We need a remote-controlled vehicle to send into places on our sites where people shouldn't walk: flooded basements, slag yards, buildings after a leak. Think wheels for ordinary ground, swinging tracked flippers for getting over things, and an arm with a gripper. Our own maintenance group will build and look after them, three a year. Fitters must be able to repair one in our workshop with hand tools and parts they can reorder. It's a premium tool: price matters, but less than getting it back out.

It has to pass an 800 mm doorway, climb 25° ramps, get over kerbs and pipes up to 150 mm high and do at least 1.5 km/h. It works outdoors in rain and splashing mud, so IP44. Two hours of mixed work on a charge, on 24 V like the rest of our kit. Keep it to 60 kg with the battery in, because a crew has to lift it out of a van. It should also carry 20 kg of extra gear on its deck.

The arm must hold 3 kg at full reach. I want it to take hold of things 1.6 m above the ground, and to reach 0.75 m beyond whatever sticks out furthest at the front. Objects are up to 60 mm thick. The arm only has to work when parked on near-level ground. We'll fit three cameras ourselves later, so leave places for them that look ahead, along the arm and at the gripper. It must have an RJ45 socket for our console, and anyone standing beside it must be able to stop it.

The designer's answer:

**1. What sets the loads**

My parts estimate is 69 kg, so with 20 kg on deck and 3 kg in the gripper I size for 92 kg. Three cases govern:
- A 25° ramp: 92 × 9.81 × sin 25° × 0.15 m / 2 = 29 Nm for each side's wheels.
- Standing on all four flipper tips, half the weight on each pair: 451 N × 0.407 m = 184 Nm a pair, as the tips touch the ground 10° below level.
- The arm stretched forward with 3 kg.

At three machines a year, nothing may need its own tooling. The structure is flat plate, simple bends, turned and milled pieces, and many screws.

**2. Wheels outside, tracks inside, one axle for both**

Each corner has a 300 × 100 pneumatic wheel and, inboard of it, a 40 mm track on its flipper. The axle runs through the flipper's hollow sleeve and drives both. With the track outside the wheel, the flipper would hang about 100 mm further from its bearings. The tyres set the overall width, 2 × (290 + 50) = 680 mm.

The track's cleats run at 141 mm radius and the tyre at 150 mm. On flat ground the tyres carry the vehicle and the root of the track stays clear. The cost is that the track's straight run moves at its 121 mm pitch radius, 19 % slower than the tyre, and scrubs when both touch.

The axle is 20 mm 7075. With half the loaded weight on one wheel, 450 N at 108 mm gives 62 MPa at the outer bearing. The keyseat just outboard sees about the same. Nominally, a threefold knock stays below half of yield. In steady running a quarter of the weight gives 31 MPa, about 66 at the keyseat's notch, against a fatigue strength near 160 MPa.

**3. One drive motor a side**

Four hub motors would need four drivers and leads through the flipper pivots. Instead, one 250 W worm gearmotor on each side turns both wheels by 06B chains, 13 to 29 teeth. That gives 17.5 × 29/13 × 0.94 = 36.7 Nm against 29 Nm. Speed is 75 × 13/29 = 33.6 rpm, or 1.9 km/h.

The worm doesn't lock, so a spring-applied brake holds the vehicle when power goes. An idler in a slotted mount takes up wear in each chain.

**4. Flippers that can lift the vehicle**

A motor for each flipper would add two units of 3.3 kg, so each pair shares one self-locking gearmotor and a cross shaft. Left and right can't move separately. Gears of 19 and 52 teeth give 73 × 52/19 × 0.91, just over 181 Nm rated, and 230 Nm at the current limit. The 184 Nm lift is therefore a short-time load.

A clutch slips at 100 Nm, even if one flipper takes everything:
- Tooth force is 100 / 0.019 = 5.3 kN. Over a 20 mm face in module 2 that is about 420 MPa at the root, so sector and pinion are 42CrMo4.
- The 17 mm cross shaft sees 104 MPa shear in its plain section. Keyseats raise this locally up to threefold, past the shear yield near 290 MPa, so the shaft's life must be worked out before release, or it must be 42CrMo4 too.

Each gear pair runs between an inner wall and the axle plate, which keeps the tooth force out of the thin hull side. Swung 29° below level, the flippers raise the axles by 414 × sin 29° + 76.7 − 150 = 127 mm, and the belly from 95 to about 220 mm.

**5. Lifting the arm with struts**

A geared motor at the shoulder would have to hold about 111 Nm. The flipper unit gives 73 Nm and already weighs 3.3 kg. A 1,500 N linear actuator weighs 1.15 kg and locks itself, so shoulder and elbow each get one.

| Joint | Needed at full reach | Available at that position |
|---|---|---|
| Shoulder | 3 kg at 1.44 m, plus arm: about 111 Nm | 1,500 N × 0.132 m × 0.95 = 188 Nm |
| Elbow | 3 kg at 1.06 m, plus arm: about 70 Nm | 1,500 N × 0.074 m × 0.95 = 105 Nm |
| Wrist tilt | 3 × 9.81 × 0.256 = 7.5 Nm, plus hand | 14 Nm |

These levers are the shortest that occur with the forearm near level, and 0.95 allows for friction in the pins. Arm weight is an estimate: 6.7 kg beyond the elbow, centred about 0.6 m out. Two capped 60 × 30 × 2 tubes join the lower arm's side plates, because slewing twists them.

**6. A forearm that shortens**

A fixed forearm of full length would be awkward indoors, so a boom slides out 200 mm. A 30 mm square tube can't turn in its guides, which a round one would need a key for. Three acetal guides span 150 mm, and the front two have adjustable plugs. The payload's 18 Nm at the front guide, with about 14 Nm from hand and boom, gives about 12 MPa in the tube. A Tr10 × 2 screw drives it and holds it without power.

**7. Not falling on its nose**

On tyres alone at full reach, the arm and load pull 3 × 1.37 + 6.7 × 0.92 = 10.3 kg·m about the front axle. About 60 kg × 0.20 m = 12 kg·m holds it down, which is too close. With the front flippers lowered, the figures about their tips are 6.3 against 37 kg·m. The tips then hang about 9 mm above the floor and catch the vehicle early. With the arm turned sideways, it is 8.8 against 17 kg·m about the tyres' middle. The controller allows shoulder and boom out only with the front flippers lowered.

**8. Turning, and getting power across**

A 110 × 182 slewing ring stands on the deck lid. A worm gearmotor walks round a fixed 110-tooth gear: 12 × 110/40 × 0.95 = 31 Nm. Its clutch slips at about 60 Nm on the arm, so a knock doesn't break teeth.

Separate leads for every arm motor would twist through 340° in the 30 mm between lid and table. I put the arm's four driver boards in a box on the table. Only two power and two data conductors then pass a slip ring. On the arm, a hanging loop pays out the boom's stroke and a coiled lead follows the wrist.

**9. Hand and cameras**

The finger gears mesh with each other, so one worm motor closes both. Its 10 Nm becomes 16 Nm through the 17:30 gears after losses, which gives 16 / 2 / 0.13 = 62 N at the ribbed rubber pads. Holding 3 kg by friction needs a coefficient of 0.24, which dry rubber should give; wet and muddy grip is to be tested. With each finger swung 20° open, the middle ribs stand 78 mm apart. Camera plates sit on the elbow actuator, behind the elbow and over the wrist.

**10. Supply and stopping**

The battery is 24 V, 17 Ah lithium iron phosphate. The stop button at the rear breaks the contactor's coil circuit, which cuts every drive and drops the brakes. Worms, screws and wrist brakes hold the arm up.

**Making**
- Hull sides, floor, deck, arm plates: 6061 sheet, laser cut, then drilled; many are pocketed to save mass.
- Nose panels and bent brackets: 5052, which takes tighter bends than 6061-T6.
- Axles, sleeves, flipper spines: 7075, turned or milled. Sleeve and spine are reamed together for their dowels and stay a set.
- Gears: hobbed; 7075 where loads are low, steel for the small pinions and flipper gears.
- Track guides: HDPE. Boom guides and tip wheels: acetal.
- Driver-box tiers and gear guard: printed PA12.
- Bought: motors, actuators, wheels, chains, bearings, slewing ring, plugs.

**Assembly and service**
1. Screw sides and corner bars to the floor; seal the laps.
2. Bolt in the four axle cartridges; add sectors, inner walls and sprockets from inside.
3. Lower in the gearmotors, those for the wheels with their shafts and sprockets fitted; slide the flippers' cross shafts in from the side and close the chains.
4. Fit shelf, battery and wiring, then deck and noses.
5. Build lid, turntable and arm; add flippers, tracks and wheels.
6. Lay the arm's cables, set the limits and test.

Six M6 screws free the lid with the arm on it; the slip ring's plug and the stop button's lead must then be unplugged under it. The main fuse pulls out through the left hatch.

**Check against the brief**

| Target | Verdict |
|---|---|
| 800 mm doorway | Met: 680 mm |
| 25° ramp | Met on torque: 36.7 against 29 Nm a side. Grip takes a friction of tan 25° = 0.47, to be tested. Tipping isn't shown: a centre of mass midway between the axles must lie below 0.2 / tan 25° = 0.43 m, and lower with gear at the rear; its place must be worked out |
| 150 mm kerbs and pipes | To be tested; belly lifts to about 220 mm |
| 1.5 km/h | Met: 1.9 km/h at rated speed |
| IP44 | Missed: the D-sub plug at the wrist, the slewing and small arm motors, the slip ring, the isolator and the antenna have no sealing specified; types sealed to IP44 must replace them, and may be bulkier, so their room around the tilting wrist must be checked. The driver box's 4 mm drain alone would admit a 1 mm wire, so steel mesh with 0.5 mm openings is glued under it. Rest to be tested |
| Two hours | Missed with a worn pack: 408 Wh / 200 W mean gives 2.04 hours when new, which is to be tested, but 1.6 when worn to 80 %. To last even then, the pack must have 2 × 200 / 0.8 / 24 = 21 Ah, which adds about 1 kg; the 200 W and the room for it under the lid must be checked first |
| 60 kg | Missed: about 69 kg estimated, 70 kg with the larger battery. Question to the buyer: will that do if four people lift it by straps in its lugs, at 70 / 4 = 17.5 kg each on average and more at the front, under the arm? |
| 20 kg on deck | Drives sized for it; the lid's strength and flex, also under the stretched arm, are to be worked out and tested. Only low gear fits behind the turntable, as the arm's tail swings 75 mm or less above the deck |
| 3 kg at full reach | Met on joint torque, with front flippers lowered; grip to be tested |
| Grip at 1.6 m | Met: 1.84 m at the pads |
| 0.75 m beyond the front | Met: 0.88 m past the lowered flippers |
| 60 mm objects | They fit: 78 mm at the middle ribs. Hold to be tested, as the jaws then stand about 31° to each other, which takes a friction of tan 15.5° = 0.28 before any weight |
| Three camera places, RJ45, 24 V | Met; the slip ring has no way for video, and the arm's wiring no supply for cameras, so they need their own radio link and power |
| Stop from beside it | Missed from the front: the one button is at the rear left, nearly 1 m from the lowered front flippers' tips. Reach from the right is to be tested. A second one, in series, is needed at the front right, clear of the arm's tail and the turntable as they swing. Its place must be worked out: on the deck's front corner the tail passes over it, and on the nose it stands out past the tyres, where a wall would press it |
| Repair with hand tools | Met only with spare units in stock: most pieces are screwed, but pressed bearings need a press, and pieces reamed together must be replaced as a set. I have both built along with the first machines and stocked as ready-made units that screw in; for a finger, whose pin is pressed in, that is the whole hand with the roll case's front |
| Flooded basements, slag, leaks | Open: IP44 keeps out splashes, not standing water, and nothing is protected against explosion or hot slag. Questions to the buyer: how deep is the water, how hot the slag, and can a leak be flammable? |
| Price | Not costed; must be before release |

Weak spots I accept: the flippers move only in pairs, and the battery comes out only after lifting off the lid and arm, which is a job for two.

Tipping safety depends on the controller, and that I don't accept. Switches on flippers and arm must, without it, let shoulder and boom out only with all four flippers lowered, and keep these down until both are back in; this takes a slip ring and plugs with more ways.

The model that follows doesn't have the tipping switches, the second stop button, the sealed wrist plug, motors, slip ring, isolator and antenna or the larger battery yet. These, the sums still open and the buyer's answers hold up its release. The added weight must still go into the loads of section 1.

design.py (build123d, millimetres) builds the pieces and their assembly, and ends with product, the parts list, where each made piece names the folder of its shop programs. Its other words: bodies: what moves as one, the first standing still; joins: how the copies of a body hold; joints: a tree, each at 0 in the pose drawn; stops: copies that meet at the end of a range; loops: pins that close a linkage; couples: gears, screws, belts and cables; rolls: how it runs on the floor; cables: drawn only; order: each copy with the way it comes from, and how far; show: about six seconds of the product at work; along: threaded on before the wire is fixed; carries: the load of its use; yearly: how many are made in a year; spec: the ratings, loads, sizes and flows of such a product; drives: what moves each axis; tools: tool points with their payload; tolerances: datums, sizes and fits that matter, by piece. Part 1 of 7:

FILE: design.py
"""Four tyres, four tracked flippers and a seven-axis arm. It faces -y; its left is +x."""

import functools
from collections import defaultdict
from contextlib import contextmanager
from math import acos, atan2, copysign, cos, degrees, dist, hypot, pi, radians, sin, sqrt, tan

from build123d import *


def polar(r, angle, centre=(0, 0)):
    return (centre[0] + r * cos(radians(angle)), centre[1] + r * sin(radians(angle)))


def bolt_circle(d, count, first=0, centre=(0, 0)):
    return [polar(d / 2, first + k * 360 / count, centre) for k in range(count)]


def grid(xs, ys):
    return [(x, y) for x in xs for y in ys]


def both(v):
    return (-v, v)


def moved(points, by):
    return [(x + by[0], y + by[1]) for x, y in points]


def pitch_radius(pitch, teeth):
    return pitch / (2 * sin(pi / teeth))


# ---------------------------------------------------------------- standards
PITCH = {3: 0.5, 4: 0.7, 5: 0.8, 6: 1.0, 8: 1.25, 12: 1.5, 16: 1.5, 20: 1.5}  # from M12 on: gland threads
CLEARANCE = {3: 3.4, 4: 4.5, 5: 5.5, 6: 6.6, 8: 9.0}
CLINCH = {3: (4.2, 6.3, 1.5), 4: (5.4, 7.9, 2), 5: (6.4, 8.7, 2)}  # self-clinching nuts: hole, body, height
SUNK_HEAD = 2.24  # ISO 10642 head over thread diameter
BEARINGS = {"6004": (20, 42, 12, 27), "6804": (20, 32, 7, 23.8), "6002": (15, 32, 9, 20.4), "6000": (10, 26, 8, 15.1), "6802": (15, 24, 5, 17.9), "608": (8, 22, 7, 12.5)}  # all sealed, 2RS
KEYS = {6: (2, 1.2, 1.0), 8: (3, 1.8, 1.4), 10: (3, 1.8, 1.4), 15: (5, 3.0, 2.3), 17: (5, 3.0, 2.3), 20: (6, 3.5, 2.8)}  # DIN 6885 by shaft: width, depth in shaft, in hub
SEAT, SLIP, RUN = 0.01, 0.03, 0.05  # on a shaft's diameter: over size under a bearing, under size in a hub, under size in a bush
PRESS, BUSH_PRESS = 0.02, 0.07  # a bearing's seat or a dowel's hole under size; a polymer bush over size
GLAND_HOLES = {12: 12.3, 16: 16.3, 20: 20.4}
DOWEL_D, LEAD_IN = 4, 0.4  # locating dowels; the chamfer at a reamed hole's mouth
DOWEL_SLOT = (5.5, 4.1)  # length and width of the slot for the second of two dowels that stand far apart
EDGE_BREAK = 0.3  # the chamfer round both faces of the plates that a hand meets and that are too large to tumble; it is cut but not drawn
SEAL_T, SEAL_FITTED = 1, 0.8  # flat rubber gaskets, as cut and as squeezed
BACKLASH, SPROCKET_TIP = 0.1, 0.3  # in modules; in pitches over the pitch circle

# ---------------------------------------------------------------- hull
HULL_HALF, SIDE_T, FLOOR_T, TOP_T, NOSE_T = 172, 3, 2, 3, 2
INSIDE = HULL_HALF - SIDE_T
HULL_BOTTOM, HULL_TOP = 95, 300
FLOOR_TOP, ROOF = HULL_BOTTOM + FLOOR_T, HULL_TOP - TOP_T
FLOOR_END, TOP_END, NOSE_Y, NOSE_RECESS = 300, 295, 332, 2
NOSE_MID, KNEE_Z, CHIN_Z, BEVEL, CHIN, NOSE_BEND_R = 180, 238.5, 126, 33, 45, 4
# a nose panel's lips lap the floor and the top plate, and a rib backs each of its side edges
LIP_END, ROOF_LIP_END, FLOOR_LIP_SCREWS, ROOF_LIP_SCREW = 281, 270, grid((-148, -74, 0, 74, 148), [291]), (0, 282)
NOSE_RIB, RIB_SIDE_SCREWS, RIB_PANEL_SCREWS = 8, both(20), both(35)
BAR, BAR_H = 10, 8  # corner bars
BAR_X = INSIDE - BAR / 2
LONG_BAR = dict(length=560, side=(-250, -80, 80, 250), cover=(-265, -165, 0, 165, 265))
SHELF_BAR = dict(length=340, side=(-55, 140), cover=both(160))
SHELF_Z, SHELF_T, SHELF_FRONT, SHELF_REAR, SHELF_NOTCH = 232, 2, 184, 204, 78  # it stops short of both flipper gearmotors
SHELF_TOP = SHELF_Z + SHELF_T
SIDE_POCKETS = [((143, 265), (170, 38)), ((0, 116), (80, 14)), ((108, 204), (128, 28)), ((108, 148), (46, 72)), ((294, 200), (40, 94))]  # inside, between the screws
SIDE_SKIN, SIDE_PLUG, SIDE_PLUG_HOLE = 1.5, (25, 134), 6
BEVEL_COVER, BEVEL_COVER_RISE, BEVEL_SCREWS = (47, 308, 1), 39.5, grid(both(17.5), (-148, 0, 148))
HATCH, HATCH_T, HATCH_OPENING = (86, 56), 2, (60, 28)
HATCH_SCREWS = grid((-36, 0, 36), both(21))
SIDE_HATCH, FRONT_HATCH = (0, 259), (107, 190)
LUG_T, LUG_EYE, LUG_SCREWS = 4, (320, 277), [(288, 277), (264, 277)]
VISOR_T, VISOR_Y, VISOR_SCREWS = 1.5, 268, grid(both(100), [14])
HOOP_T, HOOP_CENTRE, HOOP_BOTTOM, HOOP_HALF = 6, (-47, 268), 174, 97
HOOP_SCREWS = [(-132, 186), (-100, 186), (-68, 186), (-124, 220), (-92, 220)]
HITCH_AT, HITCH_BASE, HITCH_SCREWS, HITCH_EAR, HITCH_GAP, HITCH_PIN_Z = (-2, 203), (80, 46, 8), grid(both(33), both(17)), (12, 34), 26, 24
BACKING_T = 5
BUMPER, BUMPER_Z, BUMPER_SCREWS = (300, 18, 8), 147, grid((-130, 0, 130), [0])
PANEL_PARTS = {"Isolator": (-130, 195), "Charging socket": (-88, 195), "Network socket": (55, 195), "Antenna": (110, 195)}  # in the rear panel
DECK_HALF, DECK_FRONT, DECK_REAR, RIM_T, RIM_H, GASKET_T, LID_Z, LID_T = 155, -195, 240, 6, 44, 3, 346, 4
DECK_LENGTH, DECK_MID, DECK_TOP = DECK_REAR - DECK_FRONT, (DECK_FRONT + DECK_REAR) / 2, LID_Z + LID_T
RIM_SIDE_SCREWS, RIM_END_SCREWS, RIM_GROOVE = (-180, 0, 180), both(90), (4, 1)
DECK_POSTS, MIDDLE_POSTS = grid(both(120), (-158, 203)), [(135, 22), (-140, -22)]  # a key reaches all six screws with the arm parked
DECK_POSTS += MIDDLE_POSTS
LID_POCKETS, LID_SKIN = [((x, 114), (136, 150)) for x in both(74)], 2  # underneath, behind the posts that carry the arm
LID_POCKETS += [((-33, 208), (146, 24))]
LID_RING_POCKETS = (26, 66, 8, 112)  # radii and angles of three more inside the slewing ring
STOP_AT, STOP_BRACKET_T, STOP_BRACKET_SCREWS, STOP_GLAND = (118, 288), 3, grid((-130, 0, 90, 140), [229]), (55, 205)
STOP_SCREWS, STOP_COLLAR, STOP_TOP, STOP_TAG, LANYARD_AT = [(-24, -24), (24, 24)], (48, 56), 80, (24, 50, 9), (140, 329)
STOP_BAR, STOP_BAR_SCREWS = (150, 9, 6), both(65)

# ---------------------------------------------------------------- axles and chains; stations are distances from the centre plane
AXLE_Y, AXLE_Z, AXLE_D = 200, 150, 20
TYRE_D, TYRE_W, TYRE_X, RIM_HUB, HUB_DISC_D, HUB_DISC_T = 300, 100, 290, (247, 322), 135, 1.2
AXLE_PLATE_T, AXLE_PLATE_SCREWS = 4, [(62, 0), (-55, 28), (-55, -28), (-128, 0)]
# a pinion on the cross shaft turns a toothed sector on each flipper's sleeve; both run between the axle plate and an inner wall
FLIPPER_RANGE, CROSS_ANGLE = (-6, 119), 64  # from upright; the pinion's place above its axle
FLIPPER_MODULE, SECTOR_TEETH, SECTOR_KEPT, SECTOR_LEAD, CROSS_TEETH = 2, 52, 21, 30, 19
SECTOR_X, SECTOR_FACE, SECTOR_WEB, SECTOR_RIM_R, SECTOR_HUB_R, SECTOR_HEX, SECTOR_HOLES = 129, 20, 12, 44, 28, 41, [polar(36, 27 * k) for k in range(-2, 3)]
SECTOR_HALF, SECTOR_WEB_X = 180 * SECTOR_KEPT / SECTOR_TEETH, SECTOR_X + (SECTOR_FACE - SECTOR_WEB) / 2
CROSS_OFFSET = polar(FLIPPER_MODULE * (SECTOR_TEETH + CROSS_TEETH) / 2, CROSS_ANGLE)
WALL_X, WALL_T, WALL_FEET, WALL_HEAD, STOP_LUG, OVERTRAVEL = 120, 6, (-18, -2, 14), (75, 86), (43, 50, 15), 2  # the lug's radii and height; degrees
SLEEVE_D, SLEEVE_JOURNAL, SLEEVE_X, SEAL_X = 50, 40, 119, 161.5
CIRCLIP = (37.5, 1.75, 1.85)  # DIN 471 40: the groove's diameter, the clip's thickness, the groove's width
# flanged polymer bushes: bore, outside, flange, length under the flange, the flange's thickness
SLEEVE_BUSH, WALL_BUSH, PINION_BUSH, CROSS_BUSH = (SLEEVE_D, 55, 63, 8, 2), (SLEEVE_JOURNAL, 44, 52, WALL_T, 2), (28, 32, 38, WALL_T, 2), (17, 19, 25, 11, 1)
BUSH_ROOM = SLEEVE_BUSH[4] + 0.1
HOUSING_X, SLEEVE_FLANGE_X = SECTOR_WEB_X + SECTOR_WEB + BUSH_ROOM, HULL_HALF + AXLE_PLATE_T + BUSH_ROOM
HOUSING_D, HOUSING_FLANGE_T, HOUSING_SPIGOT, HOUSING_SCREWS = 80, 8, 60, bolt_circle(71, 4, 45)
SLEEVE_FLANGE_SCREWS, SLEEVE_DOWELS, SLEEVE_DOWEL_D = bolt_circle(70, 6), bolt_circle(70, 3, 30), 6  # the dowels carry the flipper's torque
CHAIN_PITCH, CHAIN_ROLLER, CHAIN_PLATE, TOOTH_W = 9.525, 6.35, 8.2, 5  # ISO 606 06B-1
AXLE_TEETH, DRIVE_TEETH, IDLER_TEETH = 29, 13, 15
AXLE_SPROCKET_X, AXLE_SPROCKET_W, SMALL_SPROCKET_W, SET_SCREW_Z = 90, 22, 16, 11
SPACER_X = AXLE_SPROCKET_X + AXLE_SPROCKET_W
CHAIN_PLANES = {-1: AXLE_SPROCKET_X + TOOTH_W / 2, 1: SPACER_X - TOOTH_W / 2}  # by the end of the side
SHAFT_D, SHAFT_END, CROSS_END = 17, 166, 175
DRIVE_AT, CROSS_AT = (0, 167), (AXLE_Y + CROSS_OFFSET[0], AXLE_Z + CROSS_OFFSET[1])
DRIVE_BOX, FLIPPER_BOX, MOTOR_PLATE_T = (10, 70), (-5, 65), 6
FLIPPER_WORM, FLIPPER_MOTOR = 44, (42, 120)  # the worm's centre distance; diameter and length of the planetary gear motor that turns it
DRIVE_KEYS, CROSS_KEYS, AXLE_KEYS = [(40, 40), (101, 40)], [(30, 50), (141.5, 40), (-141.5, 40)], [(101, 18), (255, 100)]  # middle, length
GEARBOX_SCREWS, GEARBOX_THREAD, HEAVY_WASHER = bolt_circle(65, 4, 45), 13, (6.4, 17, 3)
DRIVE_PLATE_SCREWS, FLIPPER_PLATE_SCREWS = both(30), (246, 261)
CAP_D, CAP_T, CAP_BOSS, CAP_SCREWS = 70, 5, 40, bolt_circle(56, 3, 0)
CROSS_CAP_D, CROSS_CAP_T, CROSS_CAP_BOSS, CROSS_CAP_SCREWS = 50, 3, 26, bolt_circle(42, 3)
CROSS_CAP_X = HULL_HALF + AXLE_PLATE_T - CROSS_BUSH[3]
CROSS_CAP_HOLES = [polar(hypot(x, y), CROSS_ANGLE + degrees(atan2(y, x)), CROSS_OFFSET) for x, y in CROSS_CAP_SCREWS]
# an idler sprocket on a ball bearing lifts each wheel chain's upper span; its post's travel in a slot takes up 1 % of wear
IDLER_AT, IDLER_SLOT, IDLER_HUB, IDLER_LIP = (65, 186.5), (181, 197), 33, 2

# ---------------------------------------------------------------- flippers
FLIPPER_LENGTH, FRONT_LEAN, REAR_LEAN = 414, 14, 21
TRACK_PITCH, TRACK_ROLLER, TRACK_PLATE, TRACK_CHAIN_W, TRACK_W, CLEATS, CLEAT_H = 12.7, 7.77, 9.9, 14, 40, 55, 15  # ISO 606 085, 110 links
ROOT_TEETH, TIP_TEETH, TRACK_TOOTH_W = 60, 28, 5
ROOT_R, TIP_R = pitch_radius(TRACK_PITCH, ROOT_TEETH), pitch_radius(TRACK_PITCH, TIP_TEETH)
TRACK_SLOPE = 90 - degrees(acos((ROOT_R - TIP_R) / FLIPPER_LENGTH))
SPINE_X, SPINE_T, SPINE_HALF, GUIDE_W, COVER_T, CARRIER_T = 185, 3, 56, 35.8, 1.2, 5
RIB_R, RIB_W, RIB_H, RIB_END = 48, 5, 12, (305, 30)  # a horseshoe rib round the sleeve's screws stiffens the spine sideways
GUIDE_X = SPINE_X + SPINE_T
COVER_X, TRACK_X = GUIDE_X + GUIDE_W, SPINE_X + TRACK_W / 2
GUIDE_RAIL, GUIDE_LENGTH, GUIDE_MID, GUIDE_HOLES = 6, 220, 222, grid((159, 200, 299), both(48))
GUIDE_FLOOR, GUIDE_LAND, GUIDE_GROOVE = TRACK_PLATE / 2 + 0.2, TRACK_PLATE - 0.5, TRACK_CHAIN_W + 1.5  # the chain runs in a groove
COVER_EDGE, COVER_SCREWS = 3, grid((-100, -43, 43, 100), [-2.5])  # outside the pitch line, 2 under the cleats; on a guide
CARRIER_LENGTH, CARRIER_BOLTS, TENSION_TRAVEL = 165, [(-112, 15), (-112, -15), (-148, 0)], 10
STAY_D, STAY_WAIST, STAY_SPIGOT, STAY_SEATED, WASHER_T = 15, 10, 8, 4.5, 1  # each bolt clamps through a stay whose spigots enter both carriers
JACK_X, JACK_LUG, JACK_SCREWS, JACK_Z = 211, (10, 32, 12), grid([0], both(10)), 4.5
TRACK_HUB_D, TRACK_HUB_SCREWS, DISC_T, ROOT_DISC_D = 32, bolt_circle(48, 4, 45), 1.2, 250
TIP_HUB, TIP_DISC_D, TIP_DISC_SCREWS, TIP_HOLES, TIP_HOLE_D = 32, 116, bolt_circle(36, 3, 0), bolt_circle(76, 9), 13

# ---------------------------------------------------------------- electrics on the shelf
BATTERY, BATTERY_Y, STRAP_X, STRAP_W, STRAP_T, STRAP_FOOT, PAD_T, PAD_FITTED = (260, 130, 75), 112, both(102), 25, 2, 20, 3, 2
STRAP_SCREWS, BATTERY_POLES = both(BATTERY[1] / 2 + 14), both(60)
CONTROLLER, CONTROLLERS, CONTROLLER_SCREWS = (80, 90, 4), grid(both(115), [-85]), grid(both(35), both(40))
CONTROL_BOARD, CONTROL_BOARD_AT, CONTROL_BOARD_SCREWS, BOARD_SPACER, BOARD_T = (120, 80), (0, -143), grid(both(55), both(35)), 6, 1.6
CONTROL_HEADERS = {"supply": (-38, 31), "coil": (-20, 31), "stop": (-5, 31), "radio": (14, 31), "bus": (36, 31), "arm bus": (48, 12)}
EAR_SCREWS = grid(both(32), [0])
FUSE_WAYS, FUSE_TERMINAL_Y = {"arm": -15, "control": 0, "charger": 15}, 5
SHELF_UNITS = {"Contactor": (-120, 6), "Main fuse": (120, 6), "Fuse block": (120, -24), "Radio bridge": (0, -71)}
SHELF_WINDOWS = [((0, -2), (110, 66)), ((0, 107), (170, 126)), ((0, -141), (90, 62)), ((0, -71), (44, 40)), *[((x, 100), (34, 104)) for x in both(134)], *[((x, -156), (80, 36)) for x in both(112)], *[(at, (56, 66)) for at in CONTROLLERS]]

# ---------------------------------------------------------------- turntable; places are from its axis
SLEW_Y, RING_D, RING_SPLIT, RING_BORE, RING_H, TABLE_Z, TABLE_T, TABLE_R = -60, 182, 140, 110, 14, 380, 5, 130
TABLE_TOP = TABLE_Z + TABLE_T
RING_SCREWS, RING_GEAR_SCREWS, TABLE_SCREWS = bolt_circle(162, 6), bolt_circle(162, 3, 30), bolt_circle(125, 6, 30)
RING_DOWELS, TABLE_DOWELS, TABLE_DOWEL_Z = bolt_circle(162, 2, 15), bolt_circle(125, 2), TABLE_Z - 7.5  # pressed into the slewing ring
# under the table, clear of the foot's screws: sectors between the slewing ring and the skirt, and panes between the foot plates
TABLE_SKIN, TABLE_POCKET_RADII, TABLE_POCKET_ANGLES = 2, (74, 112), [(4, 54), (158, 234), (306, 346)]
TABLE_PANES = [((0, y), (60, 34)) for y in both(92)] + [((0, y), (60, 24)) for y in both(34)]
SLIP_RING, SLIP_RING_FLANGE, SLIP_RING_SCREWS, SLIP_RING_STEM, SLIP_RING_PLUG = (22, 30), (44.5, 2.4), bolt_circle(35, 3, 90), (9, 46), (16, 10, 14)
SLEW_MODULE, SLEW_TEETH, SLEW_PINION_TEETH, SLEW_FACE, SLEW_MOTOR_ANGLE = 2, 110, 40, 6, 135
SLEW_MOTOR_AT = polar(SLEW_MODULE * (SLEW_TEETH + SLEW_PINION_TEETH) / 2, SLEW_MOTOR_ANGLE)
SLEW_MOTOR_SCREWS, SLEW_SHAFT_D, SLEW_KEY, SLEW_HUB = bolt_circle(46, 3, 60), 15, 18, 27  # the pinion's hub reaches up through the table
GUARD_H, GUARD_T, GUARD_GAP, GUARD_LUG_T, GUARD_SCREWS = 22, 2, 2.5, 3, bolt_circle(246, 3, 90)
BOX, BOX_AT, BOX_Z, BOX_BASE_T, TIER_ROOM, LOW_TIER_ROOM, TIERS, SHEET_T, BOX_LID_T = (84, 146), (120, 58), 452, 3, 22, 44, 4, 1.5, 2
FOAM_T, FOAM_FITTED, BOX_DRAIN, DRAIN_SCREEN = 2, 1.4, (-20, -60), (12, 0.5)  # a closed-cell gasket lies under and over each tier
TIER_H, LOW_TIER_H = TIER_ROOM - 2 * FOAM_FITTED, LOW_TIER_ROOM - 2 * FOAM_FITTED
BOX_RODS = grid(both(35), both(66))
BOX_TOP = BOX_Z + BOX_BASE_T + LOW_TIER_ROOM + TIERS * (TIER_ROOM + SHEET_T) + BOX_LID_T
BOX_EDGE, STRAP_HOOK = BOX_AT[0] + BOX[0] / 2 + 3, (BOX[0] / 2 - 10, 0)
DRIVER_BOARD, DRIVER_BOARD_SCREWS, DRIVER_BOARD_Z = (70, 96), grid(both(30), both(43)), 7.5
DRIVER_HEADERS = {"supply": (0, -45), "first": (-13, 48), "second": (13, 48)}
BOX_PLUGS = {"Power plug": [(20, -44)], "Motor plug": [(-12, 0), (-12, 28), (24, 14)], "Signal plug": [(24, 42)], "Arm plug": [(24, -14)]}
PLUG_THREADS = {"Power plug": 12, "Motor plug": 12, "Signal plug": 12, "Arm plug": 16}
TERMINALS, TERMINALS_AT, TERMINAL_SCREWS, TERMINAL_PITCH = (36, 32, 14), (-15, -30), grid(both(12), [0]), (8, 6)  # four poles across x, five ways along y
POWER_PLUG, MOTOR_PLUG, PLUG_NECK = (30, 56), (20, 50), 24  # across, long; how far the cable's neck stands out

# ---------------------------------------------------------------- arm; each link has x along it, y to its top or back, z to the robot's right
SHOULDER_Y, SHOULDER_Z, SHOULDER_LEAN, FOREARM_DROP, HAND_RISE = -130, 435, 5.5, 40, 15
PIN_D, BUSH_D, BUSH_L, BUSH_FLANGE, EYE_W = 12, 14, 6, 0.9, 20
FOOT_IN, FOOT_T, TAIL, FOOT_SCREWS = 38, 8, (-350, 15), (15, -45, -105, -170)
FOOT_COVER_SCREWS, FOOT_DOWELS, FOOT_CLIP = [(-205, -25), (-295, 15), (-205, 18)], (-15, -140), (-285, -12)
FOOT_SMALL_HOLES = [polar(16 * k, 166, (-196, -40)) for k in range(5)] + [polar(17, a, TAIL) for a in (60, 180, 300)] + grid((-215, -255), [33])
ARM_SKIN = 2  # what the pockets leave on the outside of foot, lower arm, forearm and wrist plates
PIVOT_CAP_D, PIVOT_CAP_T, PIVOT_CAP_SCREWS, BOSS_SCREWS = 80, 6, bolt_circle(60, 4), bolt_circle(52, 3, 0)
ELBOW_CAP_RECESS, ELBOW_CAP_HOLES = (72, 2), bolt_circle(34, 4, 45)
LOWER_LENGTH, LOWER_IN, LOWER_T, LOWER_HALF, DOGLEG, LIMB_LENGTH = 450, 31, 5, 40, 10, 370
LOWER_OUT = LOWER_IN + LOWER_T
WEB, WEB_WALL, WEB_SCREWS, BACK_WEB, FRONT_WEB = (162, 60, 30), 2, (-70, -35, 0, 35, 70), 142, 298  # capped tubes, which carry the arm's torsion
WEB_OFFSET, WEB_FACE, RIVET_NUT = 29, LOWER_HALF - 1, (6, 10, 9, 1)  # screw row and outer face from the limb's middle; M4: body, its length, flange, its thickness
SHOULDER_ROD, ELBOW_ROD = (295, 78), (105, -31)
KEEPER_SCREWS = grid(both(24), [0])
ACTUATOR_CLOSED, ACTUATOR_STROKES, ACTUATOR_TUBE, ACTUATOR_TUBE_END, ACTUATOR_MOTOR = 350, {"shoulder": 250, "elbow": 175}, 32, 322, 40
ACTUATOR_SEAMS = (42, 68)
CLAMPS_AT, CLAMP_T, CLAMP_FACE, CLAMP_SCREWS, CHEST_PLATE_D, CAMERA_T, CLAMP_BOLT = (190, 300), 8, 26, both(14), 140, 2, (8, -25)
FORE_HALF, FORE_T, FORE_REAR, FORE_FRONT, FORE_TOP, FORE_BOTTOM, FORE_LID_T = 30, 6, -50, 480, 61, -18, 3
FORE_IN = FORE_HALF - FORE_T
FORE_LID_SCREWS = grid((40, 163, 286, 409), both(FORE_HALF - FORE_T / 2))
FORE_LID_PLUGS = grid((362, 426), [0])
REAR_PLATE_T, FRONT_PLATE_T, FRONT_PLATE_TOP = 8, 6, 76
REAR_PLATE_SCREWS, FRONT_PLATE_SCREWS = grid(both(FORE_HALF - FORE_T / 2), (-8, 22, 52)), grid(both(FORE_HALF - FORE_T / 2), (12, 52))
ELBOW_LUG_SCREWS = [(85, -6), (125, -6)]
TIES = [(185, 2), (245, 2)]
FORE_PLUG_AT, FORE_PLUG_SCREWS = (140, 16), grid(both(14), [15])
BOOM, BOOM_WALL, BOOM_Y, BOOM_REAR, BOOM_FRONT, BOOM_STROKE, BOOM_GROOVE = 30, 3, 32, 95, 546, 200, (4, 1)
BOOM_R, BOOM_STOCK, BOOM_PLAY = 4, 32, 0.4  # it is milled to size from a thicker tube; its plugs leave room for the raw bore, and are bedded in epoxy
BOOM_GUIDES, BOOM_GUIDE_T, BOOM_GUIDE_SCREWS, BOOM_WAY = (305, 390, 455), 20, (-19.5, 22), BOOM + 0.2
ADJUSTED, GIB_D, GIB_LENGTH = BOOM_GUIDES[1:], 10, FORE_IN - BOOM_WAY / 2  # each adjusting screw pushes an acetal plug on the boom
NUT_HEAD, NUT_PLUG, NUT_BORE, NUT_SCREWS, NUT_CROSS_SCREWS = 6, 26, 14.2, grid(both(8), both(8)), both(8)
THRUST_X, THRUST_T, THRUST_BORE, THRUST_SCREWS = 38, 20, 18, both(17)
THRUST_SEAT, RETAINER_T, RETAINER_SCREWS = 2 * BEARINGS["608"][2], 2, grid(both(17), [0])
SCREW_START, SCREW_END, COUPLING_X = -30, 320, -46
PLANETARY_SCREWS, SMALL_PLANETARY_SCREWS = bolt_circle(28, 4, 45), bolt_circle(26, 2, 90)
MAST_BEND_Y, MAST_BEND, MAST_T, MAST_SCREWS, MAST_PLATE_SCREWS = 95, 67, 3, grid([-17], both(18)), grid((50, 73), both(22))
MAST_PLATE_D, MAST_REACH, MAST_W = 136, 146, 62
WRIST_X, WRIST_DROP, WRIST_T, WRIST_R, WRIST_REAR = 600, 10, 6, 52, -94  # wrist plates, yoke cheeks and the roll case's ring are faced to thickness
WRIST_RIM_SCREWS = [polar(46, a) for a in (-20, 35, 85)] + [(-16, 56)]
WRIST_POCKET = (14, 41, -135, 110)  # radii and angles; the plate stays whole between its pin and the boom
WRIST_BOLTS, WRIST_BOLT_D = grid((-84, -64), [WRIST_DROP]), 6  # ISO 7379 shoulder screws in reamed holes
TILT_MODULE, TILT_TEETH, PINION_TEETH, TILT_FACE, TILT_MOTOR_ANGLE = 1.5, 64, 17, 12, 135
TILT_MOTOR_AT = polar(TILT_MODULE * (TILT_TEETH + PINION_TEETH) / 2, TILT_MOTOR_ANGLE)
TILT_BUSH, TILT_GEAR_HOLES = (14, 16, 5), [polar(32, a) for a in (72, 126, 180, 234, 288)]  # the pinion's outer bearing: bore, outside, length
BRIDGE_AT, BRIDGE, BRIDGE_SCREWS, CABLE_BAR_SCREWS = (-82, 58), (24, 16), grid(both(6), [-3]), both(6)
WRIST_PLUG_AT, WRIST_PLUG_ANGLE, WRIST_PLUG_SCREWS = (-46, -21), -42, [(-10, 5), (10, 5)]
YOKE_T, YOKE_SCREWS, YOKE_END_SCREWS = 8, [(21, 10), (37, -10)], both(15)
CASE_X, CASE_R, CASE_BACK_T, CASE_RING_T, CASE_FRONT_T = 62, 50, 6, 12, 8
CASE_FACE = CASE_X + CASE_BACK_T + CASE_RING_T + CASE_FRONT_T
ROLL_MODULE, ROLL_TEETH, ROLL_FACE = 1, 73, 8
ROLL_FLOAT = 0.3  # the front bearing locates the shaft; the rear journal slides in its bearing and stops so far short of it
ROLL_MOTOR_AT = (ROLL_MODULE * (ROLL_TEETH + PINION_TEETH) / 2, 0)
CASE_SCREWS = [polar(45, a) for a in (120, 180, 240, 300)] + [(59, -19)]
CASE_DOWELS = [polar(45, 210), (52, 27)]
WRIST_CAMERA_AT, WRIST_CAMERA_BEND, WRIST_CAMERA_SCREWS = (52, 52), 36, grid([-16], both(18))
PALM_X, PALM_T, PALM_PILOT, PALM_RECESS, PALM_SCREWS, PALM_EDGE_SCREWS = 93, 8, 20.05, 2, bolt_circle(12, 3, 90), both(22)
FINGER_MODULE, FINGER_TEETH, FINGER_FACE, FINGER_T, FRAME_T, FINGER_X = 1.25, 30, 12, 5, 6, 126
FINGER_Y = FINGER_MODULE * FINGER_TEETH / 2
FRAME_IN = FINGER_FACE / 2 + FINGER_T + 0.2
GRIP_MOTOR_AT = (FINGER_X, -FINGER_Y - FINGER_MODULE * (FINGER_TEETH + PINION_TEETH) / 2)
GRIP_SHAFT_D, GRIP_MOTOR_SCREWS = 10, bolt_circle(36, 3, 30)
GRIP_BUSH, STEADY_T, STEADY_SCREWS = (GRIP_SHAFT_D, 12, 4), 4.6, grid(both(5.5), [-18])  # the grip shaft's outer bearing
FINGER_DOWELS, FINGER_SCREWS, SCOOP_SCREWS = grid(both(10.5), [0]), [(40, 4), (80, 4), (116, -3)], [(45, 33), (64, 33)]
JAW_Y, FINGER_TIP_T, FINGER_TIP_X, FINGER_TIP_SCREWS, FINGER_REACH, SCOOP_T = -10.2, 3, 50, (62, 98), 174, 1.5
JAW_PAD_T, JAW_PAD_W, JAW_RIBS, JAW_RIB_H = 1.5, 20, (78, 110, 142), 4  # round work lies between two ribs
CRANK_X, CRANK = 146, 15  # beyond the pad the strips bend in, so that their tips meet
SCOOP_LOW, SCOOP_HIGH = (18, 90), (82, 46)


# ================================================================ features
UP, DOWN = (0, 0, 1), (0, 0, -1)
FEATURES = {}


def piece(make):
    """Builds a piece once, and keeps with it the holes, turned profile and flat blank that its programs need."""

    @functools.cache
    @functools.wraps(make)
    def built(*sizes):
        FEATURES.clear()
        part = make(*sizes)
        built.features = dict(FEATURES)
        return part

    return built


def on(points, z):
    return [(x, y, z) for x, y in points]


def point(frame, *p):
    return [round(v, 4) for v in (frame * Pos(*p)).position]


def heading(frame, way=UP):
    return [round(b - a, 6) + 0.0 for a, b in zip(frame.position, (frame * Pos(*way)).position)]


def outline(*corners):
    """A polygon; a third number rounds that corner."""
    with BuildSketch() as sketch:
        with BuildLine():
            Polyline(*[c[:2] for c in corners], close=True)
        make_face()
        for x, y, r in (c for c in corners if len(c) == 3):
            fillet(sketch.vertices().sort_by_distance((x, y, 0))[0], r)
    face = sketch.face()
    return face if face.normal_at().Z > 0 else -face


def tangents(circles):
    """The outward direction of each straight span of a band round circles."""
    return [degrees(atan2(b[1] - a[1], b[0] - a[0]) - acos((a[2] - b[2]) / dist(a[:2], b[:2]))) for a, b in zip(circles, circles[1:] + circles[:1])]


def wrapped(*circles):
    """The outline of a band laid anticlockwise round circles (x, y, radius)."""
    pairs, normals = zip(circles, circles[1:] + circles[:1]), tangents(circles)
    with BuildSketch() as sketch:
        with BuildLine():
            for (a, b), before, normal in zip(pairs, normals[-1:] + normals, normals):
                ThreePointArc(polar(a[2], before, a), polar(a[2], before + (normal - before) % 360 / 2, a), polar(a[2], normal, a))
                Line(polar(a[2], normal, a), polar(b[2], normal, b))
        make_face()
    return sketch.sketch


def fan(inner, outer, first, last):
    """The part of a ring between two angles."""
    angles = (first, (first + last) / 2, last)
    with BuildSketch() as sketch:
        with BuildLine():
            for r in (inner, outer):
                ThreePointArc(*[polar(r, a) for a in angles])
            for a in (first, last):
                Line(polar(inner, a), polar(outer, a))
        make_face()
    face = sketch.face()
    return face if face.normal_at().Z > 0 else -face


def section(*corners):
    """Half the section of a round piece, as (radius, z); a third number chamfers that corner."""
    points = []
    for before, corner, after in zip(corners[-1:] + corners, corners, corners[1:] + corners[:1]):
        toward = lambda other: tuple(c + (o - c) * corner[2] / dist(corner[:2], other[:2]) for c, o in zip(corner[:2], other))
        points += [toward(before), toward(after)] if len(corner) == 3 else [corner]
    FEATURES["profile"] = points
    return Plane.XZ * outline(*points)


def ring(bore, d, length, z=0):
    return Plane.XZ * outline((bore / 2, z), (d / 2, z), (d / 2, z + length), (bore / 2, z + length))


def bore_holes(points, along, steps, **hole):
    tool = Solid.revolve(Plane.XZ * outline((0, 0), *[(r, -z) for r, z in steps], *([(0, -steps[-1][1])] if steps[-1][0] else [])), 360, Axis.Z)
    add([Plane(p, z_dir=-Vector(along)) * tool for p in points], mode=Mode.SUBTRACT)
    FEATURES.setdefault("holes", []).extend(dict(at=tuple(p), along=tuple(along), **hole) for p in points)


def clear(points, thread, depth, along=DOWN, sunk=False):
    """Clearance holes, plain or countersunk."""
    r, head = CLEARANCE[thread] / 2, SUNK_HEAD * thread / 2
    mouth = [(head, 0), (r, head - r)] if sunk else [(r, 0)]
    bore_holes(points, along, [*mouth, (r, depth)], d=2 * r, depth=depth, sink=2 * head * sunk)


def tapped(points, thread, depth, along=DOWN, blind=False):
    """Tapped holes; a blind one is drilled three pitches deeper than its thread."""
    core, drilled = (thread - PITCH[thread]) / 2, depth + 3 * PITCH[thread]
    end = [(core, depth), (core, drilled), (0, drilled + core / tan(radians(59)))] if blind else []
    bore_holes(points, along, [(thread / 2, 0), (thread / 2, depth), *end], d=2 * core, depth=drilled if blind else depth, tap=thread, tap_depth=depth, blind=blind)


def reamed(points, d, depth, along=DOWN, blind=False):
    """Reamed holes with a lead-in; a blind one ends in the drill's point."""
    end = [(0, depth + d / 2 / tan(radians(59)))] if blind else []
    bore_holes(points, along, [(d / 2 + LEAD_IN, 0), (d / 2, LEAD_IN), (d / 2, depth), *end], d=d, depth=depth, ream=True, sink=d + 2 * LEAD_IN, blind=blind)


def deburred(places, d, t):
    """Holes that stay open to the hand, with a small countersink on both faces."""
    mouth = [(d / 2 + EDGE_BREAK, 0), (d / 2, EDGE_BREAK)]
    for z, along, depth in ((t, DOWN, t), (0, UP, 1)):
        bore_holes(on(places, z), along, [*mouth, (d / 2, depth)], d=d, depth=depth, sink=d + 2 * EDGE_BREAK)


def dowel_seats(places, t, top=True):
    """For two dowels that stand in the mating piece and enter the top or the underside: a slot, and a reamed hole that it points at, so that their distance may scatter."""
    (x, y), (u, v) = places
    with BuildSketch() as slot:
        with Locations((x, y)):
            SlotOverall(*DOWEL_SLOT, rotation=degrees(atan2(v - y, u - x)))
    extrude(slot.sketch, t, dir=UP, mode=Mode.SUBTRACT)
    chamfer(edges(Select.LAST).group_by(Axis.Z)[-1 if top else 0], LEAD_IN)
    reamed([(u, v, t * top)], DOWEL_D, t, DOWN if top else UP)
    FEATURES["slot"] = dict(shape=slot.sketch, middle=(x, y), top=top)


def drilled(points, d, depth, along=DOWN):
    bore_holes(points, along, [(d / 2, 0), (d / 2, depth)], d=d, depth=depth)


def bored(seats, t):
    """Seats through a plate, each as (middle, diameter)."""
    for middle, d in seats:
        round_bar(d, t, (*middle, 0), mode=Mode.SUBTRACT)
    FEATURES["seats"] = dict(seats=seats, t=t)


def panes(windows, r=7):
    """Rounded rectangles, each as (middle, size)."""
    with BuildSketch() as sketch:
        for middle, size in windows:
            with Locations(middle):
                RectangleRounded(*size, r)
    return sketch.sketch


def pockets(shape, t, skin, top=True):
    """Pockets in a plate's top or underside, which leave a skin on the other face."""
    extrude(Pos(0, 0, skin if top else 0) * shape, t - skin, dir=UP, mode=Mode.SUBTRACT)
    FEATURES["pockets"] = dict(shape=shape, t=t, skin=skin, top=top)


def clinched(points, thread, depth, along=DOWN):
    """Holes for self-clinching nuts."""
    d = CLINCH[thread][0]
    bore_holes(points, along, [(d / 2, 0), (d / 2, depth)], d=d, depth=depth, clinch=True)


def bearing_seat(name):
    """The bore that holds a bearing, and its width."""
    _, d, width, _ = BEARINGS[name]
    return d - (PRESS if d > 24 else PRESS / 2), width


def keyway(shaft, length, z=0):
    """A hub's keyway, toward +x."""
    width, _, depth = KEYS[shaft]
    with Locations((0, 0, z)):
        Box(shaft / 2 + depth, width, length, align=(Align.MIN, Align.CENTER, Align.MIN), mode=Mode.SUBTRACT)
    FEATURES["keyway"] = dict(w=width, to=shaft / 2 + depth, start=z, end=z + length)


def key_shape(shaft, length, z=0):
    width, depth, _ = KEYS[shaft]
    with BuildSketch(Plane.YZ.offset(shaft / 2 - depth)) as slot:
        with Locations((0, z)):
            SlotOverall(length, width, rotation=90)
    return slot.sketch


def key_seats(shaft, keys, start):
    for middle, length in keys:
        extrude(key_shape(shaft, length, middle - start), KEYS[shaft][0], dir=(1, 0, 0), mode=Mode.SUBTRACT)
    FEATURES["key seats"] = [(shaft, middle - start, length) for middle, length in keys]


def gear(module, teeth):
    """Involute teeth, 20 degrees, one of them on +x."""
    r = module * teeth / 2
    base, root, tip = r * cos(radians(20)), r - 1.25 * module, r + module
    involute = lambda radius: degrees(tan(acos(base / radius)) - acos(base / radius))
    half = lambda radius: degrees((pi - BACKLASH) * module / (4 * r)) + involute(r) - involute(max(radius, base))
    low = max(base, root)
    edges = []
    for k in range(teeth):
        at = k * 360 / teeth
        for side in (-1, 1):
            edges.append(Edge.make_three_point_arc(*[polar(x, at + side * half(x)) for x in (low, (low + tip) / 2, tip)]))
            if root < base:
                edges.append(Edge.make_line(polar(root, at + side * half(low)), polar(low, at + side * half(low))))
        edges.append(Edge.make_line(polar(tip, at - half(tip)), polar(tip, at + half(tip))))
        edges.append(Edge.make_line(polar(root, at + half(low)), polar(root, at + 360 / teeth - half(low))))
    return Face(Wire(edges))


def cut_teeth(module, teeth, start, width):
    with BuildSketch(Plane.XY.offset(start)) as gaps:
        Circle(module * (teeth / 2 + 2))
        add(gear(module, teeth), mode=Mode.SUBTRACT)
    extrude(gaps.sketch, width, dir=UP, mode=Mode.SUBTRACT)
    FEATURES["teeth"] = dict(module=module, teeth=teeth, start=start, end=start + width)


def sprocket(pitch, roller, teeth):
    """ISO 606 teeth: a roller seat and two flanks to each gap."""
    r, seat, step = pitch_radius(pitch, teeth), 0.51 * roller, 360 / teeth
    tip, edges = r + SPROCKET_TIP * pitch, []
    for k in range(teeth):
        at = k * step
        left, right = (polar(seat, at + 180 + turn, polar(r, at)) for turn in (60, -60))
        edges += [Edge.make_line(polar(tip, at - 0.44 * step), left), Edge.make_three_point_arc(left, polar(r - seat, at), right),
                  Edge.make_line(right, polar(tip, at + 0.44 * step)), Edge.make_line(polar(tip, at + 0.44 * step), polar(tip, at + 0.56 * step))]
    return Face(Wire(edges))


def allowance(t, r, angle):
    return radians(abs(angle)) * (r + (0.38 if r <= t else 0.43) * t)


def setback(t, r, angle):
    return (r + t) * tan(radians(abs(angle)) / 2)


def flange(t, r, bends):
    """Where the flat blank lies beyond these bends (start along x, angle), taken outward from x = 0."""
    place = Location()
    for start, angle in bends:
        way, pivot = (1 if start > 0 else -1), Pos(start, 0, t + r if angle > 0 else -r)
        place = place * pivot * Rot(0, -way * angle, 0) * pivot.inverse() * Pos(-way * allowance(t, r, angle), 0, 0)
    return place


def folded(blank, t, r, bends):
    """A flat blank bent about lines along y; a positive angle folds up."""
    FEATURES["blank"] = dict(flat=blank, t=t, r=r, bends=bends)
    sheet, far, parts = Solid.extrude(blank.face(), (0, 0, t)), 1000, []
    strip = lambda a, b: sheet & Solid.make_box(abs(b - a), 2 * far, t, Plane((min(a, b), -far, 0)))
    for way in (1, -1):
        done, edge = [], 0
        for start, angle in sorted((b for b in bends if b[0] * way > 0), key=lambda b: abs(b[0])):
            flat = strip(edge, start)
            end = flat.faces().sort_by(Axis.X)[-1 if way > 0 else 0]
            bend = Solid.revolve(end, abs(angle), Axis((start, 0, t + r if angle > 0 else -r), (0, -way * angle, 0)))
            parts += [flange(t, r, done) * flat, flange(t, r, done) * bend]
            done, edge = [*done, (start, angle)], start + way * allowance(t, r, angle)
        parts.append(flange(t, r, done) * strip(edge, way * far))
    return parts[0].fuse(*parts[1:]).clean()


def block(size, at=(0, 0, 0), r=0):
    """A block that stands on a point, with its upright corners rounded."""
    with BuildSketch(Plane.XY.offset(at[2])) as sketch:
        with Locations(at[:2]):
            RectangleRounded(*size[:2], r) if r else Rectangle(*size[:2])
    extrude(sketch.sketch, size[2], dir=UP)


def round_bar(d, length, at=(0, 0, 0), along=UP, mode=Mode.ADD):
    add(Solid.make_cylinder(d / 2, length, Plane(at, z_dir=along)), mode=mode)


def female(points, thread, depth, along=DOWN):
    """The tapped holes of a bought unit, for the list of pieces."""
    return [{"male": False, "d": thread, "pitch": PITCH[thread], "from": list(p), "to": list(Vector(p) + Vector(along) * depth)} for p in points]


def male(thread, length):
    return [{"male": True, "d": thread, "pitch": PITCH[thread], "from": [0, 0, 0], "to": [0, 0, -length]}]


# ================================================================ standard parts
def hex_socket(across, top, depth):
    with BuildSketch(Plane.XY.offset(top)) as socket:
        RegularPolygon(across / 2, 6, major_radius=False)
    extrude(socket.sketch, depth, dir=DOWN, mode=Mode.SUBTRACT)


@piece
def make_cap_screw(d, length):  # ISO 4762
    head, key = {3: (5.5, 2.5), 4: (7, 3), 5: (8.5, 4), 6: (10, 5), 8: (13, 6)}[d]
    with BuildPart() as screw:
        revolve(section((0, -length), (d / 2, -length, 0.4), (d / 2, 0), (head / 2, 0), (head / 2, d, 0.1 * d), (0, d)), Axis.Z)
        hex_socket(key, d, 0.55 * d)
    return screw.part


@piece
def make_button_screw(d, length):  # ISO 7380
    head, key = {3: (5.7, 2), 4: (7.6, 2.5), 5: (9.5, 3), 6: (10.5, 4), 8: (14, 5)}[d]
    with BuildPart() as screw:
        revolve(section((0, -length), (d / 2, -length, 0.4), (d / 2, 0), (head / 2, 0), (head / 2, 0.08 * d), (0.4 * head, 0.34 * d), (0.62 * key, 0.55 * d), (0, 0.55 * d)), Axis.Z)
        hex_socket(key, 0.55 * d, 0.35 * d)
    return screw.part


@piece
def make_sunk_screw(d, length):  # ISO 10642
    head, key = SUNK_HEAD * d, {3: 2, 4: 2.5, 5: 3, 6: 4}[d]
    with BuildPart() as screw:
        revolve(section((0, -length), (d / 2, -length, 0.4), (d / 2, (d - head) / 2), (head / 2, 0), (0, 0)), Axis.Z)
        hex_socket(key, 0, 0.4 * d)
    return screw.part


@piece
def make_hex_screw(d, length):  # ISO 4017
    across, height = {4: (7, 2.8)}[d]
    with BuildPart() as screw:
        revolve(section((0, -length), (d / 2, -length, 0.4), (d / 2, 0), (0, 0)), Axis.Z)
        with BuildSketch():
            RegularPolygon(across / 2, 6, major_radius=False)
        extrude(amount=height)
    return screw.part


@piece
def make_set_screw(d, length):  # ISO 4026
    with BuildPart() as screw:
        revolve(section((0, -length), (d / 2, -length, 0.5), (d / 2, 0), (0, 0)), Axis.Z)
        hex_socket(d / 2, 0, 0.39 * d)
    return screw.part


SHOULDER_LENGTH, SHOULDER_THREAD = 40, 9.5


@piece
def make_shoulder_screw():  # ISO 7379
    r, end = (WRIST_BOLT_D - PRESS) / 2, -SHOULDER_LENGTH - SHOULDER_THREAD
    with BuildPart() as screw:
        revolve(section((0, end), (2.5, end, 0.4), (2.5, -SHOULDER_LENGTH), (r, -SHOULDER_LENGTH, 0.2), (r, 0), (5, 0), (5, 4.5, 0.5), (0, 4.5)), Axis.Z)
        hex_socket(3, 4.5, 2.5)
    return screw.part


@piece
def make_tapping_screw(d, length):  # ISO 7049
    with BuildPart() as screw:
        revolve(section((0, -length), (d / 2, -length, 0.8), (d / 2, 0), (0.96 * d, 0), (0.96 * d, 0.8 * d, 0.8), (0, 0.8 * d)), Axis.Z)
    return screw.part


@piece
def make_nut(d):  # ISO 4032; from M12 on: a gland's lock nut
    across, height = {3: (5.5, 2.4), 4: (7, 3.2), 5: (8, 4.7), 12: (15, 3), 16: (19, 3), 20: (26, 4)}[d]
    with BuildPart() as nut:
        with BuildSketch():
            RegularPolygon(across / 2, 6, major_radius=False)
            Circle(d / 2, mode=Mode.SUBTRACT)
        extrude(amount=height)
    return nut.part


@piece
def make_stop_nut(d):  # ISO 10511
    with BuildPart() as nut:
        add(make_nut(d))
        revolve(ring(d, *{4: (6.6, 5), 5: (7.5, 6.2)}[d]), Axis.Z)
    return nut.part


@piece
def make_clinch_nut(d):
    hole, body, height = CLINCH[d]
    with BuildPart() as nut:
        revolve(section((d / 2, -0.9), (hole / 2, -0.9), (hole / 2, 0), (body / 2, 0), (body / 2, height), (d / 2, height)), Axis.Z)
    return nut.part


@piece
def make_wide_washer(d):  # DIN 9021
    with BuildPart() as washer:
        revolve(ring(*{5: (5.3, 15, 1.2), 6: (6.4, 18, 1.6), 8: (8.4, 24, 2)}[d]), Axis.Z)
    return washer.part


@piece
def make_washer(d):  # ISO 7089
    with BuildPart() as washer:
        revolve(ring(*{5: (5.3, 10, WASHER_T), 6: (6.4, 12, 1.6)}[d]), Axis.Z)
    return washer.part


@piece
def make_circlip():  # DIN 471
    groove, t, _ = CIRCLIP
    with BuildPart() as clip:
        with BuildSketch():
            with Locations((-1, 0)):
                Circle(groove / 2 + 3.4)
            add(panes([((groove / 2 + 2, 0), (8, 16))], 2))
            Circle(groove / 2, mode=Mode.SUBTRACT)
            Rectangle(groove, 4, align=(Align.MIN, Align.CENTER), mode=Mode.SUBTRACT)
            with Locations(*grid([groove / 2 + 2.8], both(5))):
                Circle(1.25, mode=Mode.SUBTRACT)
        extrude(amount=t)
    return clip.part


@piece
def make_blanking_plug():
    r = SIDE_PLUG_HOLE / 2
    with BuildPart() as plug:
        revolve(section((0, -SIDE_T - 2), (r + 0.1, -SIDE_T - 2, 0.8), (r + 0.1, 0), (r + 1.5, 0), (r + 1.5, 1, 0.5), (0, 1)), Axis.Z)
    return plug.part


@piece
def make_dowel(d, length):  # ISO 2338; also threaded rod
    with BuildPart() as pin:
        revolve(section((0, 0), (d / 2, 0, 0.3), (d / 2, length, 0.3), (0, length)), Axis.Z)
    return pin.part


@piece
def make_tie_rod():
    with BuildPart() as rod:
        round_bar(4, 160, along=DOWN)
    return rod.part


@piece
def make_inner_ring(name):
    bore, _, width, shoulder = BEARINGS[name]
    with BuildPart() as inner:
        revolve(section((bore / 2, 0, 0.3), (shoulder / 2, 0), (shoulder / 2, width), (bore / 2, width, 0.3)), Axis.Z)
    return inner.part


@piece
def make_outer_ring(name):
    _, d, width, shoulder = BEARINGS[name]
    with BuildPart() as outer:
        revolve(section((shoulder / 2 + 0.05, 0), (d / 2, 0, 0.3), (d / 2, width, 0.3), (shoulder / 2 + 0.05, width)), Axis.Z)
    return outer.part

@piece
def make_flanged_bush(bore, d, collar, length, thick):
    """The flange stands on z = 0."""
    r = (d + BUSH_PRESS) / 2
    with BuildPart() as bush:
        revolve(section((bore / 2, -length), (r, -length, 0.3), (r, 0), (collar / 2, 0), (collar / 2, thick), (bore / 2, thick, 0.3)), Axis.Z)
    return bush.part


@piece
def make_plain_ring(bore, d, length):
    with BuildPart() as tube:
        revolve(ring(bore, d, length), Axis.Z)
    return tube.part


@piece
def make_key(shaft, length):  # DIN 6885 A
    with BuildPart() as key:
        extrude(key_shape(shaft, length), KEYS[shaft][0], dir=(1, 0, 0))
    return key.part


@piece
def make_o_ring():
    with BuildPart() as seal:
        Torus(23 + 1.25, 1.25)
    return seal.part


@piece
def make_gland(thread, cable):  # EN 62444
    across, height, stem = {12: (15, 22, 8), 20: (24, 28, 9)}[thread]
    with BuildPart() as gland:
        with BuildSketch():
            RegularPolygon(across / 2, 6, major_radius=False)
            Circle(thread / 2 - 1, mode=Mode.SUBTRACT)
        extrude(amount=3.5)
        revolve(section((cable / 2, -stem), (thread / 2, -stem), (thread / 2, 6), (0.55 * across, 7), (0.55 * across, height, 2), (cable / 2, height)), Axis.Z)
    return gland.part


# ================================================================ hull
def nose_line(depth):
    """The corners of a nose from the floor to the top plate, as (y, z), so far in from its outer face."""
    face, low, high = NOSE_Y - depth, FLOOR_TOP + depth, ROOF - depth
    chin, knee = CHIN_Z + depth * tan(radians(CHIN / 2)), KNEE_Z - depth * tan(radians(BEVEL / 2))
    return [(face - (chin - low) * tan(radians(CHIN)), low), (face, chin), (face, knee), (face - (high - knee) * tan(radians(BEVEL)), high)]


def rib_screws():
    """In the middle of chin and bevel, and along the face."""
    foot, chin, knee, head = nose_line(NOSE_T + NOSE_RIB / 2)
    return [((a[0] + b[0]) / 2, (a[1] + b[1]) / 2) for a, b in ((foot, chin), (knee, head))] + grid([chin[0]], [NOSE_MID + z for z in RIB_SIDE_SCREWS])


def side_bar_screws():
    """Where the corner bars and nose ribs are screwed to a side, as (y, z)."""
    long_bars = grid(LONG_BAR["side"], (FLOOR_TOP + BAR_H / 2, ROOF - BAR_H / 2))
    return long_bars, [(s * y, z) for s in both(1) for y, z in rib_screws()], grid(SHELF_BAR["side"], [SHELF_Z - BAR_H / 2])


SIDE_NUTS = {
    4: moved(CAP_SCREWS, DRIVE_AT) + [(s * y, z) for s in both(1) for y, z in moved(CROSS_CAP_HOLES, (AXLE_Y, AXLE_Z))],
    5: [(s * y, z) for s in both(1) for y, z in moved(AXLE_PLATE_SCREWS, (AXLE_Y, AXLE_Z)) + LUG_SCREWS],
}


@piece
def make_hull_side():
    end = NOSE_Y + NOSE_RECESS
    half = [(FLOOR_END + 4, HULL_BOTTOM, 4), (end, CHIN_Z - 1, 6), (end, KNEE_Z + 1.5, 6), (TOP_END, HULL_TOP, 4)]
    long_bars, nose_ribs, shelf_bar = side_bar_screws()
    with BuildPart() as side:
        with BuildSketch():
            add(outline(*half, *[(-y, z, r) for y, z, r in reversed(half)]))
            with Locations(*grid(both(AXLE_Y), [AXLE_Z])):
                Circle(HOUSING_D / 2 + 0.15, mode=Mode.SUBTRACT)
            with Locations(DRIVE_AT):
                Circle(CAP_BOSS / 2 + 0.15, mode=Mode.SUBTRACT)
            with Locations(*grid(both(CROSS_AT[0]), [CROSS_AT[1]])):
                Circle(CROSS_CAP_BOSS / 2 + 0.3, mode=Mode.SUBTRACT)
            with Locations(SIDE_HATCH):
                RectangleRounded(*HATCH_OPENING, 5, mode=Mode.SUBTRACT)
        extrude(amount=SIDE_T)
        pockets(panes({((s * y, z), size) for (y, z), size in SIDE_POCKETS for s in both(1)}, 6.5), SIDE_T, SIDE_SKIN, top=False)
        clear(on(long_bars + nose_ribs, SIDE_T), 4, SIDE_T, sunk=True)
        drilled(on([SIDE_PLUG], SIDE_T), SIDE_PLUG_HOLE, SIDE_T)
        clear(on(shelf_bar, SIDE_T), 4, SIDE_T)
        for thread, places in SIDE_NUTS.items():
            clinched(on(places, SIDE_T), thread, SIDE_T)
        tapped(on(moved(HATCH_SCREWS, SIDE_HATCH), SIDE_T), 3, SIDE_T)
    return side.part


def corner_bar(length, side, cover):
    """Along x, centred; side screws come in along z, cover screws along y."""
    with BuildPart() as bar:
        Box(length, BAR_H, BAR)
        tapped([(x, 0, BAR / 2) for x in side], 4, BAR)
        tapped([(x, BAR_H / 2, 0) for x in cover], 4, BAR_H, (0, -1, 0))
    return bar.part


@piece
def make_long_bar():
    return corner_bar(**LONG_BAR)


@piece
def make_nose_rib():
    outer, inner = nose_line(NOSE_T), nose_line(NOSE_T + NOSE_RIB)[::-1]
    corners = [c for line in (outer, inner) for c in ((LIP_END, line[0][1]), *[(y, z, NOSE_BEND_R) for y, z in line], (LIP_END, line[-1][1]))]
    with BuildPart() as rib:
        extrude(outline(*corners), NOSE_RIB)
        tapped(on(rib_screws(), NOSE_RIB), 4, NOSE_RIB)
        tapped([(NOSE_Y - NOSE_T, NOSE_MID + z, NOSE_RIB / 2) for z in RIB_PANEL_SCREWS], 4, NOSE_RIB, (-1, 0, 0))
    return rib.part


@piece
def make_shelf_bar():
    return corner_bar(**SHELF_BAR)


def twice(points):
    """The same places on the other side, turned half round."""
    return points + [(-x, -y) for x, y in points]


LONG_BAR_SCREWS = grid(both(BAR_X), LONG_BAR["cover"])
DRIVE_PLATE_FEET = twice(grid([DRIVE_BOX[1] + MOTOR_PLATE_T / 2], DRIVE_PLATE_SCREWS))
FLIPPER_PLATE_FEET = twice(grid([FLIPPER_BOX[0] - MOTOR_PLATE_T / 2], FLIPPER_PLATE_SCREWS))
WALL_FOOT_SCREWS, WALL_HEAD_SCREWS = (grid(both(WALL_X + WALL_T / 2), [AXLE_Y + y for y in ys]) for ys in (WALL_FEET, WALL_HEAD))
VISOR_HOLES = moved(VISOR_SCREWS, (0, VISOR_Y))
BATTERY_SCREWS = grid(STRAP_X, [BATTERY_Y + y for y in STRAP_SCREWS])
RIM_SCREWS = grid(both(DECK_HALF - RIM_T / 2), [DECK_MID + y for y in RIM_SIDE_SCREWS]) + grid(RIM_END_SCREWS, (DECK_FRONT + RIM_T / 2, DECK_REAR - RIM_T / 2))


@piece
def make_floor():
    with BuildPart() as floor:
        with BuildSketch():
            RectangleRounded(2 * INSIDE - 0.4, 2 * FLOOR_END, 1.5)
        extrude(amount=FLOOR_T)
        clear(on(LONG_BAR_SCREWS + DRIVE_PLATE_FEET + FLIPPER_PLATE_FEET + twice(WALL_FOOT_SCREWS + FLOOR_LIP_SCREWS), FLOOR_T), 4, FLOOR_T)
    return floor.part


@piece
def make_top_plate():
    with BuildPart() as top:
        with BuildSketch():
            RectangleRounded(2 * INSIDE - 0.4, 2 * TOP_END, 1.5)
            with Locations((0, DECK_MID)):
                RectangleRounded(290, 338, 8, mode=Mode.SUBTRACT)
                RectangleRounded(214, 414, 8, mode=Mode.SUBTRACT)
            with Locations(*BATTERY_SCREWS):
                Circle(7, mode=Mode.SUBTRACT)  # lets a key reach the battery's straps
            with Locations(*MIDDLE_POSTS):
                Circle(16)
        extrude(amount=TOP_T)
        clear(on(LONG_BAR_SCREWS + FLIPPER_PLATE_FEET + twice(WALL_HEAD_SCREWS + [ROOF_LIP_SCREW]), TOP_T), 4, TOP_T, sunk=True)
        clear(on(RIM_SCREWS, TOP_T), 3, TOP_T)
        clear(on(DECK_POSTS, TOP_T), 6, TOP_T)
        clear(on(twice(VISOR_HOLES), TOP_T), 3, TOP_T)
    return top.part


def on_nose(points):
    """From (x, z) on the hull to a nose panel's blank, which has x up and y across."""
    return [(z - NOSE_MID, x) for x, z in points]


def on_lip(points, z):
    """From (x, y) on the hull, at that height, to a nose panel as bent."""
    return [(z - NOSE_MID, x, NOSE_Y - y) for x, y in points]


NOSE_SCREWS = grid(both(INSIDE - NOSE_RIB / 2), [NOSE_MID + z for z in RIB_PANEL_SCREWS])
KNEE = KNEE_Z - NOSE_MID - setback(NOSE_T, NOSE_BEND_R, BEVEL)
BEVEL_FACE = flange(NOSE_T, NOSE_BEND_R, [(KNEE, BEVEL)]) * Pos(KNEE + BEVEL_COVER_RISE, 0, 0)
